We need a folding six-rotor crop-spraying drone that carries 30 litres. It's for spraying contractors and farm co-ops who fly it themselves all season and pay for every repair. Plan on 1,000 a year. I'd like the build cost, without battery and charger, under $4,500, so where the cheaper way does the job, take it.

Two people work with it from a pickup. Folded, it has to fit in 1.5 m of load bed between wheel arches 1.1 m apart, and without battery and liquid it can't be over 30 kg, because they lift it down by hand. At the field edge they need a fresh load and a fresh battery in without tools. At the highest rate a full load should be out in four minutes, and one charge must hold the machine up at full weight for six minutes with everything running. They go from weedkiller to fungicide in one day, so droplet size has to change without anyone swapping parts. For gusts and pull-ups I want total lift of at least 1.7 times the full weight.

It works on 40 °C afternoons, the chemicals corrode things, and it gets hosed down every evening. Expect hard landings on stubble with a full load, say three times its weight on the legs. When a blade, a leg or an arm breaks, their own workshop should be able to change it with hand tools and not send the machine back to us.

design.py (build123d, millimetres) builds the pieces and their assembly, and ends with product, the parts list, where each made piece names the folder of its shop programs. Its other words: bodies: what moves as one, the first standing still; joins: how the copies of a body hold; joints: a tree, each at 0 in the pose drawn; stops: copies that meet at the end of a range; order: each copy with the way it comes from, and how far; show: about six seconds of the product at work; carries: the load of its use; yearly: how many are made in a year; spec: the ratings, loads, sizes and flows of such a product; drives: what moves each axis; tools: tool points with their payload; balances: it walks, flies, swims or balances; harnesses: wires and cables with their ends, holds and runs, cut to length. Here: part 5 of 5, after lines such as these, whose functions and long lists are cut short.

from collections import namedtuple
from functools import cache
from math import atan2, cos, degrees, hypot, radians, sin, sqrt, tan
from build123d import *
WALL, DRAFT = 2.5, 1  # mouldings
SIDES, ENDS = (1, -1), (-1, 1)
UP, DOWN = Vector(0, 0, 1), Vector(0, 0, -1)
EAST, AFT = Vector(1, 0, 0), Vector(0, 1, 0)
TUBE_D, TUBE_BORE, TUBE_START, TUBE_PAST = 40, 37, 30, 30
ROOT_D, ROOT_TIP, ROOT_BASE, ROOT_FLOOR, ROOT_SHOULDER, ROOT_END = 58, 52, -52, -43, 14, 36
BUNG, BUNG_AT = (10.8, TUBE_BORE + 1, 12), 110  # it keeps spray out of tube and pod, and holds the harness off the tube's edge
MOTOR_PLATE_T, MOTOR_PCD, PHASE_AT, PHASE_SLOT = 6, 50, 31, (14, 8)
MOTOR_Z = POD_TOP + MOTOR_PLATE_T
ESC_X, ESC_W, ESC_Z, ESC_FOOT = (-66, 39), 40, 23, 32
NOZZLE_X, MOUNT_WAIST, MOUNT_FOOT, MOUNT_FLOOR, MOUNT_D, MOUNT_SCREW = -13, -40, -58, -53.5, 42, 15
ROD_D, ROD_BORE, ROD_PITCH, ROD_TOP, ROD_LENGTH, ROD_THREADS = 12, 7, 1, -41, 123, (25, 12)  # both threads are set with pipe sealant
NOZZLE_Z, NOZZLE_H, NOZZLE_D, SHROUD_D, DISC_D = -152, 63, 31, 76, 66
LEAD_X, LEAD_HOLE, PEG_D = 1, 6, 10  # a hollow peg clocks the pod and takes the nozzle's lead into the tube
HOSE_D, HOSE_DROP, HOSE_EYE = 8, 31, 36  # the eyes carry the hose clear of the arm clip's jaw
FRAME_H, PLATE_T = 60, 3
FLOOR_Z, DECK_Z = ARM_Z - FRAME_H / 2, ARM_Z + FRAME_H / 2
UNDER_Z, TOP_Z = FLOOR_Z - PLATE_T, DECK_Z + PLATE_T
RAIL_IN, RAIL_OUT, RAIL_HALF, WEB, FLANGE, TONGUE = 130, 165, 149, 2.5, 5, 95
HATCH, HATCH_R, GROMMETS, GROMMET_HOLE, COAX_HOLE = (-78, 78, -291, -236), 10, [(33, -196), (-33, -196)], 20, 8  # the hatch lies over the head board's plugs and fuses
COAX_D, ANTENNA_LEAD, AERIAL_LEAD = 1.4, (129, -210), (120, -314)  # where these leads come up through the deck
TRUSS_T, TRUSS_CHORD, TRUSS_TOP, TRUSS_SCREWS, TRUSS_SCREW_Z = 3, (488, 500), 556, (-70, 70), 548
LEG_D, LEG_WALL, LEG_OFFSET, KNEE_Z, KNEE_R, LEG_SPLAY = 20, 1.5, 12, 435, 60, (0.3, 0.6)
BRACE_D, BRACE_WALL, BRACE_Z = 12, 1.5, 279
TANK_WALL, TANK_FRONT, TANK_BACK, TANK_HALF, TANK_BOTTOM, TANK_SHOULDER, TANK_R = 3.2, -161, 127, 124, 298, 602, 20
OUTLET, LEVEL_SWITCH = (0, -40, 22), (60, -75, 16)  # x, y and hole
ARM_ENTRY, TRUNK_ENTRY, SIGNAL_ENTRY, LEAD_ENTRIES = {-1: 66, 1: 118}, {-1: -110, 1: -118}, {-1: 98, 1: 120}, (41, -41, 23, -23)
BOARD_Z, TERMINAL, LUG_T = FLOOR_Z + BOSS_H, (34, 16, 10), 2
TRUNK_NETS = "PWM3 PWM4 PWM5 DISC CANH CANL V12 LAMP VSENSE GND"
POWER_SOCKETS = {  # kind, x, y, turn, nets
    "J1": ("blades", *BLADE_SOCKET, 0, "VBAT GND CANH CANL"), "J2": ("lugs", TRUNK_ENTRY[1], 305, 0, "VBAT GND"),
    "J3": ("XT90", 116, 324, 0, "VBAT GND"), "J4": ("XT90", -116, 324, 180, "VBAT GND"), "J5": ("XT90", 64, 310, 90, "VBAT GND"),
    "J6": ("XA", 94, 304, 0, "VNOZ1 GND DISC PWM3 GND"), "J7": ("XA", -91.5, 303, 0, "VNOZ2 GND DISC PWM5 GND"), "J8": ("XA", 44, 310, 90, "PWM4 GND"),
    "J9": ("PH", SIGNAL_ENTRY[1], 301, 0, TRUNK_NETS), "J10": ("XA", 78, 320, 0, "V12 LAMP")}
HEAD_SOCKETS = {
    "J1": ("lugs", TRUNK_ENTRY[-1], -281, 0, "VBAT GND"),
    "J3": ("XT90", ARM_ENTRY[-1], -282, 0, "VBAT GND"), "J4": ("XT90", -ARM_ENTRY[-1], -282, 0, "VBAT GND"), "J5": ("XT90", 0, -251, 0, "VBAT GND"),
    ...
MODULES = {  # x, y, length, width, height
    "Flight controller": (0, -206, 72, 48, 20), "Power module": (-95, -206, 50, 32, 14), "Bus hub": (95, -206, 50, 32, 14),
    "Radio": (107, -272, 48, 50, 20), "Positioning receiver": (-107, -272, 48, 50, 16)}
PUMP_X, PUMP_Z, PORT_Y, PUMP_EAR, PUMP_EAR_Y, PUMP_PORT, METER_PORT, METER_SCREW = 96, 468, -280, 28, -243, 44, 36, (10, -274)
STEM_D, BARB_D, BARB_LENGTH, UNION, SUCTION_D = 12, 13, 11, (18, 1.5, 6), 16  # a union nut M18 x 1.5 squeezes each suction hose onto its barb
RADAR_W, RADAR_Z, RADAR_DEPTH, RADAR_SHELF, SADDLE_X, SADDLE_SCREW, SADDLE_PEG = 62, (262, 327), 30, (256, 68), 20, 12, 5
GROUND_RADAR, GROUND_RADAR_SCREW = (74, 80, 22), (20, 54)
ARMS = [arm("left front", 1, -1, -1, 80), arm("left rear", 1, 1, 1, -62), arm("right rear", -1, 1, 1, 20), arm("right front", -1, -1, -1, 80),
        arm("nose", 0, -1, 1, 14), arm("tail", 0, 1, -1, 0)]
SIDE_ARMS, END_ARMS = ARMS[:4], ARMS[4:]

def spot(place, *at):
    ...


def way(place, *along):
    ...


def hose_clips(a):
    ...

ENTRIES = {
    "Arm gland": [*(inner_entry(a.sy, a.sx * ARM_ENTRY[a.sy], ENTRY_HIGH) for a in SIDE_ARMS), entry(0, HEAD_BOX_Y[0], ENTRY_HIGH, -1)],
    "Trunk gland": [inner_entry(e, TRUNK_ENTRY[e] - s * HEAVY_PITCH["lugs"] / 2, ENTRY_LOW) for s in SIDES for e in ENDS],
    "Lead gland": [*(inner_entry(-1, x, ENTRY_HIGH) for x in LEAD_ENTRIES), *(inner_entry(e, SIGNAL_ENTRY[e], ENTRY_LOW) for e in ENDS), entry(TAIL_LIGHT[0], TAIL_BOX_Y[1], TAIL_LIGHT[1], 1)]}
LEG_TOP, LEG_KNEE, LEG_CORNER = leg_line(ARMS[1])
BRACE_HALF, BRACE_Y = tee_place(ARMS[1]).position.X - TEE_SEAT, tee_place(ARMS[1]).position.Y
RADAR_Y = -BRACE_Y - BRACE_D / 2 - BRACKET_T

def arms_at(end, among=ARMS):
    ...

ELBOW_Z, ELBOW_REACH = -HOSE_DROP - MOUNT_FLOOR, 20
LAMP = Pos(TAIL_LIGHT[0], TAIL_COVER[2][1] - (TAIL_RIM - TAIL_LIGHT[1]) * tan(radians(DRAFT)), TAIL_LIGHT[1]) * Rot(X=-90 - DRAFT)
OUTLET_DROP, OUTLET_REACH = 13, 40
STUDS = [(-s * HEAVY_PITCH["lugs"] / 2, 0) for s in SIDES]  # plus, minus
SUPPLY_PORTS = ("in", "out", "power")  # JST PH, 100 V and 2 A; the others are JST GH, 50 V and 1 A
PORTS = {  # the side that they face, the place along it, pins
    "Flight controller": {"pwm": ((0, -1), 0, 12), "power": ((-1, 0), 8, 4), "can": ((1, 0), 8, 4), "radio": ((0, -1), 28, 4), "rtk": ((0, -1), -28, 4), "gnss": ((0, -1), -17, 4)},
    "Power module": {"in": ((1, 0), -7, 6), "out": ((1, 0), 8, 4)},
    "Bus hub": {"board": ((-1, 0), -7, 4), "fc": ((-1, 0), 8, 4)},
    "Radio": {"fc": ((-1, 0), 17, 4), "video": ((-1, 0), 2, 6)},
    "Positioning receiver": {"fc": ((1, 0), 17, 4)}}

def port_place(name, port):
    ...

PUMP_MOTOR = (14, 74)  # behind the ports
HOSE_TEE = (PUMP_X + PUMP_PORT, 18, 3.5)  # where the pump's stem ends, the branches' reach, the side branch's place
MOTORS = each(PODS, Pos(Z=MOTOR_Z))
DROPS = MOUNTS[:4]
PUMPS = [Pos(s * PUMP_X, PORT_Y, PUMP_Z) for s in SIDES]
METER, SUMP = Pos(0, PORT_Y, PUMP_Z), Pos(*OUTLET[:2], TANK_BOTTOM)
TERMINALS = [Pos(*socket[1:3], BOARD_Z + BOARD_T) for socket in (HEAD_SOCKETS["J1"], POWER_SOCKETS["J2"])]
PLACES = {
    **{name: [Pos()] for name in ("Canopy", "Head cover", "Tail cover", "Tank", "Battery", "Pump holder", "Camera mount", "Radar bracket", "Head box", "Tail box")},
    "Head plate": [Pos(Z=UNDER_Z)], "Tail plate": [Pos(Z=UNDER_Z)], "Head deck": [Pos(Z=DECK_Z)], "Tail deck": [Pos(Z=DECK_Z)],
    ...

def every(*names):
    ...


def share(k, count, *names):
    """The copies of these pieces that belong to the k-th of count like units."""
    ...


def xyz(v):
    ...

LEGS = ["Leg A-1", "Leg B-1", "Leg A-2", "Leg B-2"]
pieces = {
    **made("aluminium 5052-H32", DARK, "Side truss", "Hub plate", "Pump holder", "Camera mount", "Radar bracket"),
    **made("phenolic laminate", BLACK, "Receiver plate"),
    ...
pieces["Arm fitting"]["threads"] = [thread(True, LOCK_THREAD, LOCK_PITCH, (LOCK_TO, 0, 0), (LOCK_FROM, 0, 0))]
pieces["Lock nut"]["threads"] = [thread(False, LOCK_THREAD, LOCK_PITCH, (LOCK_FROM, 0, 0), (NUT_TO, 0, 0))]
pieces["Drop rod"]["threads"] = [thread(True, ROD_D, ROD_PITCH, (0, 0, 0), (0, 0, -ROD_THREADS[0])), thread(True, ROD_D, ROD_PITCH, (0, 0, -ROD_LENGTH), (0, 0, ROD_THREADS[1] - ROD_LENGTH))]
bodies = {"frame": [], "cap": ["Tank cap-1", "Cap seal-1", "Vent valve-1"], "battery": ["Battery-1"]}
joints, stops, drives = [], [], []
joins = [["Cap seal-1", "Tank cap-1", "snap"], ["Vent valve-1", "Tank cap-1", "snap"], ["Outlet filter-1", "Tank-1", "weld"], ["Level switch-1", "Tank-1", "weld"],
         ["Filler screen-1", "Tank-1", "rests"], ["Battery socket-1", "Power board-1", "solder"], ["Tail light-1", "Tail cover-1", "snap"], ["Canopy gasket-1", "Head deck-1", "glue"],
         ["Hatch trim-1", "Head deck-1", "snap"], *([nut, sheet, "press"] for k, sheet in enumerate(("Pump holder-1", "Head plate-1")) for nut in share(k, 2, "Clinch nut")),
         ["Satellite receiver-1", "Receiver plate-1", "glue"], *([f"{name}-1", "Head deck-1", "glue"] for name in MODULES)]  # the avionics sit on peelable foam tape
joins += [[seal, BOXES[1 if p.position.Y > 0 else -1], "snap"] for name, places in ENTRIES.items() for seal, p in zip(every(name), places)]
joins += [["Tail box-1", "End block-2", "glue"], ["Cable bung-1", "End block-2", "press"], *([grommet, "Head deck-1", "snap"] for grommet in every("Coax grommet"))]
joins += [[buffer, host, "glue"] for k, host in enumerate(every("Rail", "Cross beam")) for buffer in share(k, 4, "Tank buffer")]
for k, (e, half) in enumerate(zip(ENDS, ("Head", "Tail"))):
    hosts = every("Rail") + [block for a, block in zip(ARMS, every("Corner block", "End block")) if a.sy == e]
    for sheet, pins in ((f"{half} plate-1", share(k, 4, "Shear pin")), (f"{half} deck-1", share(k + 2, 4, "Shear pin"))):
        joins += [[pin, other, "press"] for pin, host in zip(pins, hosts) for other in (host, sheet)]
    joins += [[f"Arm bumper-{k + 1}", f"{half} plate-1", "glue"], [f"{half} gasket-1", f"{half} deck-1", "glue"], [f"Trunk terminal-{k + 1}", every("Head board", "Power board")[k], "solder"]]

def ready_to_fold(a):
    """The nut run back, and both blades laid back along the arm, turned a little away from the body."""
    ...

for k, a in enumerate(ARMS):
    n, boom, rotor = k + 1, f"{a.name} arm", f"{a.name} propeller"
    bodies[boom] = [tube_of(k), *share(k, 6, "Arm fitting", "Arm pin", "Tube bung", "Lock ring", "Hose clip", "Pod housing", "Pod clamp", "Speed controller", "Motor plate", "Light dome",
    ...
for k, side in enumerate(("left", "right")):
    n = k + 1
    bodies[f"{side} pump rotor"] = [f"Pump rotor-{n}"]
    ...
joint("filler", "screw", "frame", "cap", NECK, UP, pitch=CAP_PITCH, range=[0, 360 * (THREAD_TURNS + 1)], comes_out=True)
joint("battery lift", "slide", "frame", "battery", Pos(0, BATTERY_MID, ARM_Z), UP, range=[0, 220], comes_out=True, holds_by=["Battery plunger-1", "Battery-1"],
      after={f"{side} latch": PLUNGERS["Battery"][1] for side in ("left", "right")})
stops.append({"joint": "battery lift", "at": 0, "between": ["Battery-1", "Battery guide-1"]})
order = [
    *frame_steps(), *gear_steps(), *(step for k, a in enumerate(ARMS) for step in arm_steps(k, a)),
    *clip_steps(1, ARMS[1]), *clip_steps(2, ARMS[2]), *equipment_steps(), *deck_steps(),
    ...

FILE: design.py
# ---------------------------------------------------------------- wiring and hoses
# Rails
#   VBAT 51.8 V: battery (fused, switched by its BMS), by the blade socket to the power board; half of it goes on by the trunk to the head board.
#   Loaded hover takes 175 A; socket and boards are laid out for 270 A without end (1.33 g), and for all drives at their limit, 540 A, for seconds.
#   V12 12 V, 3 A and V5 5 V, 3 A: power module, behind the head board's 1.5 A fuse.
# Loads
#   Six rotor motors: each on the 120 A controller in its pod, 29 A in hover and limited to the XT90's 90 A for seconds (226 N of thrust);
#   the peak torque takes 116 A in the phases, which this limit allows up to 3,500 rpm. Plug and throttle line by the arm's harness. They have no brake or encoder.
#   Four atomisers: driver in the nozzle, 2 A fuse on the board, by the arm's harness. Two pumps: driver in the pump, 3 A fuse, by the pump leads.
#   Radars and flow meter (with the level switch): V12 and CAN from the head board. Camera: V12 from the head board, video to the radio.
#   Radio, positioning and satellite receivers: serial ports of the flight controller.
#   Tail light: V12 and LAMP by the signal trunk; the flight controller's BLINK output switches LAMP to ground through a transistor on the head board.
#   There is no stop button: the motors stop when disarmed by radio or when the throttle signal is lost, and pulling the battery isolates all.
# Every bundle is blocked with glue-lined shrink sleeve where it passes a gland, and gets its plug after threading.
HOVER_AMPS, CLIMB_AMPS, TRUNK_AMPS, PHASE_AMPS = 29, 45, 90, 41
FINE = "AWG26 PTFE"  # under 1 mm across, for JST GH contacts
COLOURS = {"GND": "black", "CANH": "yellow", "CANL": "green"}
harnesses = []


def end(on, by, at, out, place=Pos(), **more):
    return {"on": on, "by": by, "at": xyz(spot(place, at)), "out": xyz(way(place, out)), **more}


def board_end(board, ref, **more):
    return {"board": f"{board} board-1", "ref": ref, **more}


def port_end(name, port):
    mouth, family = port_place(name, port), "PH" if port in SUPPLY_PORTS else "GH"
    return end(f"{name}-1", f"JST {family} {PORTS[name][port][2]}", mouth.origin, mouth.z_dir, PLACES[name][0], row=xyz(mouth.x_dir), keyed="labelled, and cut to reach only its own socket")


def hold(at, along, place=Pos(), **how):
    return {**how, "at": xyz(spot(place, at)), "along": xyz(way(place, along))}


def run(*via, **more):
    return {"via": [v if isinstance(v, (str, int, float)) else xyz(v) for v in via], **more}


def wires(nets, start, finish, size, amps, first=(1, 1)):
    """Pin to pin, from the first pin of each end; the supply's wires carry the amps."""
    return [[net, f"{start}.{first[0] + k}", f"{finish}.{first[1] + k}", f"{size} {COLOURS.get(net, 'red' if net[0] == 'V' else 'white')}", amps if net[0] in "VGL" else 0.02]
            for k, net in enumerate(nets.split())]


def harness(name, after, ends, holds, runs, **conductors):
    harnesses.append({"name": name.capitalize(), "after": after, "ends": ends, "holds": holds, "runs": runs, **conductors})


def link(name, after, start, finish, via, nets, amps, size=FINE, holds=None, **cover):
    harness(name, after, {"a": start, "b": finish}, holds or {}, [run("a", *via, "b", **cover)], wires=wires(nets, "a", "b", size, amps))


def line(name, after, start, finish, via, kind, d, holds=None):
    harness(name, after, {"a": start, "b": finish}, holds or {}, [run("a", *via, "b")], cables=[{"kind": kind, "d": d, "from": "a", "to": "b"}])


def gripped(name, k, **more):
    """A hold in the k-th of these glands."""
    return hold((0, 0, 0), DOWN, ENTRIES[name][k], by=f"{name}-{k + 1}", **more)


def arm_wiring(k, a):
    n, s, pinned = k + 1, a.sx, f"Pivot nut-{k + 1}"
    board, sockets = ("Power", POWER_SOCKETS) if a.sy > 0 else ("Head", HEAD_SOCKETS)
    power, signal = {1: ("J3", "J6"), -1: ("J4", "J7"), 0: ("J5", "J8")}[s]
    *spray, throttle, _ = sockets[signal][4].split()
    phases = {"row": xyz(way(a.pod, AFT)), "pitch": 6.5}
    harness(f"{a.name} phases", f"Speed controller-{n}",
            {"a": end(f"Motor base-{n}", "lead", (PHASE_AT, 0, MOTOR_Z), DOWN, a.pod, **phases), "b": end(f"Speed controller-{n}", "solder", (PHASE_AT, 0, ESC_Z + 3), UP, a.pod, **phases)},
            {}, [run("a", 20, "b")], wires=[[net, f"a.{pin}", f"b.{pin}", "AWG10 silicone black", PHASE_AMPS] for pin, net in enumerate("UVW", 1)])
    pins = {str(pin): xyz(spot(a.pod, ESC_FOOT, y, z)) for pin, (y, z) in enumerate(((3, 0), (-3, 0), (1, 4), (-1, 4)), 1)}
    ends = {"esc": end(f"Speed controller-{n}", "lead", (ESC_FOOT, 0, 0), -EAST, a.pod, pins=pins),
            "power": board_end(board, power, after=pinned, fitted_in_place=True), "signal": board_end(board, signal, after=pinned, fitted_in_place=True)}
    cores = wires("VBAT GND", "power", "esc", "AWG10 silicone", HOVER_AMPS) + wires(f"{throttle} GND", "signal", "esc", "AWG24 silicone", 0.02, (len(spray) + 1, 3))
    hinge = [spot(a.hinge, x, 0, z) for x, z in ((25, -10), (-10, -11), (ROOT_BASE - 6, 0))]  # past the pivot, on the side to which the arm folds
    holds = {"pod": hold((-40, 0, -8), -EAST, a.pod), "tube": hold((BUNG_AT, 0, 0), -EAST, a.frame, by=f"Tube bung-{n}")}
    holds["root"] = hold((ROOT_BASE - 6, 0, 0), -EAST, a.frame, by="Cable bung-1", after=pinned) if a.name == "tail" else gripped("Arm gland", k, after=pinned)
    if s and a.sy < 0:
        trunk, to_power, to_signal = [298, *hinge, (s * 130, -181, 566), (s * 95, -185, 571), (s * 71, -202, 576)], [69, (s * 66, -266, 588)], [50]
    elif s:
        trunk, to_power, to_signal = [273, *hinge, (s * 135, 186, 567), (s * 121, 199, 571)], [90, (s * 116, 308, 588)], [78, (s * 104, 295, 570)]
    elif a.sy < 0:
        trunk, to_power, to_signal = [214, *hinge], [59, (0, -266, 587)], [42]
    else:
        trunk, to_power, to_signal = [172, *hinge[:-1]], [110, (12, 310, 572), (46, 308, 588)], [75, (16, 312, 562), (36, 310, 564)]
    runs = [run("esc", 76, "pod"), run("pod", a.length - BUNG_AT - 42, "tube", *trunk, "root", cover="braid"), run("root", *to_power, "power"), run("root", *to_signal, "signal")]
    if s:
        ends["nozzle"] = end(f"Nozzle body-{n}", "M5 3", (LEAD_X - 1.5, 0, NOZZLE_Z - 6), UP, a.pod, fitted_in_place=True, after=f"Nozzle body-{n}")
        holds["rod"] = hold((NOZZLE_X + ROD_D / 2 + 1.8, 0, -100), UP, a.pod, tie=f"Drop rod-{n}", after=f"Nozzle body-{n}")
        cores += wires(" ".join(spray), "signal", "nozzle", "AWG26 silicone", 0.8)
        holes = [spot(a.pod, LEAD_X, 0, z) for z in (MOUNT_FOOT, -TUBE_D / 2)]
        runs.append(run("nozzle", 35, "rod", 129, *holes, spot(a.pod, -12, 0, -9), "pod", cover="sleeve"))
    harness(f"{a.name} arm", f"@{a.name} motor", ends, holds, runs, wires=cores)  # laid while the pod is open


def arm_hose(k, a):
    s, side, clips = a.sx, (1 - a.sx) // 2, share(k, 6, "Hose clip")
    tee, (_, reach, branch) = PLACES["Hose tee"][side], HOSE_TEE
    holds = {name: hold((x, 0, -HOSE_EYE), EAST, a.frame, by=clip) for name, x, clip in zip(("inner", "outer"), hose_clips(a), clips)}
    if a.sy < 0:
        start, via = end(f"Hose tee-{side + 1}", "fitting", (reach, 0, 0), EAST, tee), [270, (s * 225, -290, 475), (s * 265, -240, 520)]
    else:
        start = end(f"Hose tee-{side + 1}", "fitting", (branch, reach, 0), AFT, tee)
        via = [180, (s * 146, -LEG_TOP.Y, 472), "front", 87, "middle", 87, "rear", 345, (s * 146, LEG_TOP.Y, 472), (s * 185, 240, 485), (s * 265, 240, 520)]  # inside both legs
        for name, y in (("front", -86), ("middle", 0), ("rear", 86)):
            holds[name] = hold((s * (RAIL_OUT - HOSE_D / 2 - 0.3), y, TRUSS_CHORD[0] + 3), AFT, tie=f"Side truss-{side + 1}")
    elbow = end(f"Hose elbow-{k + 1}", "fitting", (NOZZLE_X - ELBOW_REACH, 0, -HOSE_DROP), -EAST, a.pod)
    line(f"{a.name} hose", "@pump module", start, elbow, [*via, "inner", 497, "outer", 129], "clear PU hose 8x5", HOSE_D, holds)


for k, a in enumerate(ARMS):
    arm_wiring(k, a)
    if a.sx:
        arm_hose(k, a)

for k, (net, pole, lane, fore, aft) in enumerate((("VBAT", "plus", -152, 97, 118), ("GND", "minus", -140, 101, 120))):
    head, tail = (end(f"Trunk terminal-{j + 1}", "ring M6", (*STUDS[k], TERMINAL[2]), AFT * -e, TERMINALS[j], row=xyz(UP), fitted_in_place=True) for j, e in enumerate(ENDS))
    beds = {name: hold((lane, e * 140, FLOOR_Z + FLANGE + 4.8), AFT, by="glue", on="Rail-2") for name, e in zip(("front", "rear"), ENDS)}  # silicone in both mouths of the right rail
    link(f"{pole} trunk", every("Lead gland")[-1], head, tail, [44, "head", fore, "front", 281, "rear", aft, "tail", 44], net, TRUNK_AMPS, "AWG4 silicone",
         {"head": gripped("Trunk gland", 2 * k), "tail": gripped("Trunk gland", 2 * k + 1), **beds}, cover="sleeve")
link("signal trunk", every("Lead gland")[-1], board_end("Head", "J9", fitted_in_place=True), board_end("Power", "J9", fitted_in_place=True),
     [55, (SIGNAL_ENTRY[-1], -258, 561), "head", 510, *((140, e * RAIL_HALF, 546) for e in ENDS), "tail", 60, (SIGNAL_ENTRY[1], 289, 561)], TRUNK_NETS, 0.1, "AWG26 silicone",
     {"head": gripped("Lead gland", 4), "tail": gripped("Lead gland", 5)}, cover="twisted")
link("tail light", "Tail light-1", end("Tail light-1", "lead", (0, 0, -4), DOWN, LAMP), board_end("Power", "J10", fitted_in_place=True), [15, "wall", 29], POWER_SOCKETS["J10"][4], 0.1,
     "AWG22 silicone", {"wall": gripped("Lead gland", 6)}, cover="sleeve")

for k, (s, side) in enumerate(zip(SIDES, ("left", "right"))):
    pump, grommet = f"Pump body-{k + 1}", Vector(*GROMMETS[k], UNDER_Z)
    link(f"{side} pump lead", "@pump module", end(pump, "lead", (0, PUMP_MOTOR[1], 0), AFT, PUMPS[k]), board_end("Head", f"J{10 + k}", fitted_in_place=True),
         [175, (s * 80, -188, 474), (s * 44, -193, 503), grommet + EAST * (3 * s), (s * 39, -201, 568), "wall", 43], HEAD_SOCKETS[f"J{10 + k}"][4], 1.2, "AWG22 silicone",
         {"wall": gripped("Lead gland", k)}, cover="sleeve")
    line(f"{side} pump feed", f"@{side} pump", end("Flow meter-1", "fitting", (s * METER_PORT, 0, 0), EAST * s, METER), end(pump, "fitting", (-s * PUMP_PORT, 0, 0), EAST * -s, PUMPS[k]),
         [PUMP_X - PUMP_PORT - METER_PORT], "clear PVC hose 16x12", SUCTION_D)
    # the antennas' leads come up through seals in the deck; one of each pair crosses under the canopy
    seals = [hold((0, 0, -PLATE_T / 2), UP, PLACES["Coax grommet"][k + j], by=f"Coax grommet-{k + j + 1}") for j in (0, 2, 4)]
    for unit, home, start, holds, via, tapes, (direct, to_near, to_far, to_jack) in (
            ("Positioning receiver", -1, end(f"Positioning antenna-{k + 1}", "lead", (0, 0, -WALL), DOWN, PLACES["Positioning antenna"][k]), {"base": seals[0], "deck": seals[1]},
             [20, "base", 95, (s * 180, -230, 585), (s * 150, -227, 585), (s * 136, -219, 585), "deck"], (("Bus hub-1", 90, -212, 612), ("Flight controller-1", -15, -214, 618)), (55, 55, 115, 105)),
            ("Radio", 1, end(f"Radio aerial-{k + 1}", "lead", (0, 0, 6), UP, PLACES["Radio aerial"][k]), {"deck": seals[2]},
             [100, (s * 144, -282, 560), (s * 134, -305, 572), "deck"], (("Head deck-1", -65, -320, TOP_Z), ("Head deck-1", 55, -320, TOP_Z)), (35, 65, 125, 65))):
        x, y, _, width, height = MODULES[unit]
        at = Vector(x + 8 * s, y - home * (width / 2 - 5), TOP_Z + height)
        jack = end(f"{unit}-1", "U.FL", at, UP, exit=xyz(AFT * -home), keyed="marked left and right")
        if s != home:
            via += [to_near, "near", to_far, "far"]
            holds |= {name: hold((u, v, z + 0.8), EAST * home, by="tape", on=on) for name, (on, u, v, z) in zip(("near", "far"), tapes)}
        line(f"{side} {unit.lower()} coax", "@head deck", start, jack, [*via, direct if s == home else to_jack], "coax", COAX_D, holds)

line("suction hose", "@tank", end("Outlet filter-1", "fitting", (0, -OUTLET_REACH, -OUTLET_DROP), -AFT, PLACES["Outlet filter"][0]),
     end("Flow meter-1", "fitting", (0, PORT_Y + METER_PORT, PUMP_Z), AFT), [280, (0, -142, 315), (0, -165, 385), (0, -186, 443)], "clear PVC hose 16x12", SUCTION_D)
link("level switch", "@tank", end("Level switch-1", "lead", (0, -12, -5), -AFT, PLACES["Level switch"][0]), end("Flow meter-1", "M8 3", (-9, PORT_Y + 18, 487), AFT),
     [122, (58, -140, 318), "low", 71, "high", 115, (25, -195, 480)], "LEVEL GND", 0.02, "AWG26 silicone", cover="sleeve",
     holds={name: hold((56, TANK_FRONT - 1.5, z), UP, by="tape", on="Tank-1") for name, z in (("low", 370), ("high", 440))})

CAN_PORT, VIDEO = "V12 GND CANH CANL", "TXP TXN RXP RXN"
harness("camera and flow meter", "@pump module",
        {"board": board_end("Head", "J15", fitted_in_place=True), "meter": end("Flow meter-1", "lead", (9, PORT_Y + 18, 487), AFT),
         "camera": end("Camera-1", "lead", (42, 0, 4), AFT, PLACES["Camera"][0]), "radio": {**port_end("Radio", "video"), "after": "@head deck", "fitted_in_place": True}},
        {"below": hold((29, -198, 512), UP), "wall": gripped("Lead gland", 2)},
        [run("camera", 145, (42, -280, 487), (36, -220, 490), "below", cover="twisted"), run("meter", 85, (22, -216, 490), "below", cover="twisted"),
         run("below", 90, (29, -196, UNDER_Z), (25, -201, 568), "wall", cover="sleeve"), run("wall", 55, "board"), run("wall", 95, (34, -256, 590), (58, -269, 604), "radio", cover="twisted")],
        wires=wires(CAN_PORT, "board", "meter", "AWG26 silicone", 0.05) + wires("V12 GND", "board", "camera", "AWG26 silicone", 0.7, (5, 1)) + wires(VIDEO, "camera", "radio", FINE, 0.02, (3, 1)))
RADAR_LEG = [LEG_KNEE + (LEG_CORNER - LEG_KNEE) * along for along in (0.29, 0.08)]
harness("radars", "Saddle screw-4",
        {"board": board_end("Head", "J16", fitted_in_place=True), "forward": end("Forward radar-1", "lead", (-20, RADAR_Y, RADAR_Z[1] - 10), AFT),
         "ground": end("Ground radar-1", "lead", (-20, GROUND_RADAR[1] - RADAR_SHELF[1], -6), AFT, PLACES["Ground radar"][0])},
        {"brace": hold((-70, 8.5 - BRACE_Y, BRACE_Z), -EAST, tie="Brace-1"), "tee": hold((-160, 8.5 - BRACE_Y, BRACE_Z), -EAST, tie="Brace-1"), "wall": gripped("Lead gland", 3),
         **{name: hold((-p.X, 10.8 - p.Y, p.Z - 6.5), (*LEG_SPLAY, 1), tie=LEGS[3]) for name, p in zip(("shin", "knee"), RADAR_LEG)}},
        [run("forward", 78, (-35, -262, 300), "brace", cover="twisted"), run("ground", 70, (-35, -254, 262), "brace", cover="twisted"),
         run("brace", 91, "tee", 63, "shin", 107, "knee", 295, (-120, -172, 450), (-45, -180, 480), (-29, -196, UNDER_Z), (-25, -201, 568), "wall", 55, "board", cover="sleeve")],
        wires=wires(CAN_PORT, "board", "forward", "AWG26 silicone", 0.2) + wires(CAN_PORT, "board", "ground", "AWG26 silicone", 0.2, (5, 1)))

for name, ref, unit, port, via, amps in (("throttle lines", "J12", "Flight controller", "pwm", [65, (0, -243, 596)], 0.1),
                                         ("power module feed", "J13", "Power module", "in", [110, (-45, -250, 597), (-48, -225, 606)], 0.9),
                                         ("bus", "J14", "Bus hub", "board", [110, (45, -250, 597), (48, -225, 606)], 0.05)):
    link(name, every("Lead gland")[-1], board_end("Head", ref), {**port_end(unit, port), "after": "@head deck"}, via, HEAD_SOCKETS[ref][4], amps, cover="twisted")
for port, unit, via, nets, amps in (("power", port_end("Power module", "out"), [31], "V5 GND V12 GND", 1.1),
                                    ("can", port_end("Bus hub", "fc"), [28], "V5 GND CANH CANL", 0.05),
                                    ("radio", port_end("Radio", "fc"), [65], "V12 GND TX>RX RX>TX", 0.5),
                                    ("rtk", port_end("Positioning receiver", "fc"), [65], "V5 GND TX>RX RX>TX", 0.4),
                                    ("gnss", end("Satellite receiver-1", "lead", (0, 25, 5), AFT, PLACES["Satellite receiver"][0]), [60], "V5 GND TX>RX RX>TX", 0.1)):
    link(f"controller {port} lead", "Satellite receiver-1", port_end("Flight controller", port), unit, via, nets, amps, cover="twisted")

ROTORS = [f"{a.name} rotor" for a in ARMS]
SPRAYING = [*(f"{a.name} atomiser" for a in SIDE_ARMS), "left pump", "right pump"]
FRONT_ARMS = arms_at(-1, SIDE_ARMS)
show = [
    {"move": {name: 540 for name in ROTORS}, "seconds": 1},
    {"move": {**{name: 2340 for name in ROTORS}, **{name: 2880 for name in SPRAYING}}, "seconds": 2.5, "steady": True},
    {"move": {name: value + 2520 * (name in ROTORS) for a in ARMS for name, value in ready_to_fold(a).items()}, "seconds": 1},
    {"move": {f"{a.name} fold": a.fold for a in ARMS if a not in FRONT_ARMS}, "seconds": 1.2},
    {"move": {f"{a.name} fold": a.fold for a in FRONT_ARMS}, "seconds": 1.2}]

product = {
    "name": "30 litre folding spray hexacopter",
    "yearly": 1000,
    "pieces": pieces, "bodies": bodies, "joins": joins, "joints": joints, "stops": stops, "drives": drives, "order": order, "harnesses": harnesses, "show": show,
    "tools": [{"on": "Tank-1", "at": [0, -15, 540], "payload_kg": 30}],
    "carries": [{"on": ["Tank-1"], "newtons": 295}],
    "balances": True,  # it flies; on the ground it stands on its skids
    "spec": {"grams": 36200, "volts": 51.8,  # with the battery, the tank empty
             "loads": [{"on": f"Motor plate-{k + 1}", "newtons": 265, "way": xyz(way(a.frame, UP)), "at": xyz(MOTORS[k].position)} for k, a in enumerate(ARMS)],  # the drive's rated peak; loaded hover takes 110
             "flows": [{"of": "water", "bar": 0, "in": [*OUTLET[:2], TANK_BOTTOM + 60], "out": [OUTLET[0], OUTLET[1] - OUTLET_REACH + 2, TANK_BOTTOM - OUTLET_DROP], "bore": 6},
                       {"of": "water", "bar": 2, "in": xyz(spot(DROPS[0], 2 - ELBOW_REACH, 0, -HOSE_DROP)), "out": xyz(spot(DROPS[0], 0, 12, NOZZLE_Z - NOZZLE_H + 2)), "bore": 2}]},
}
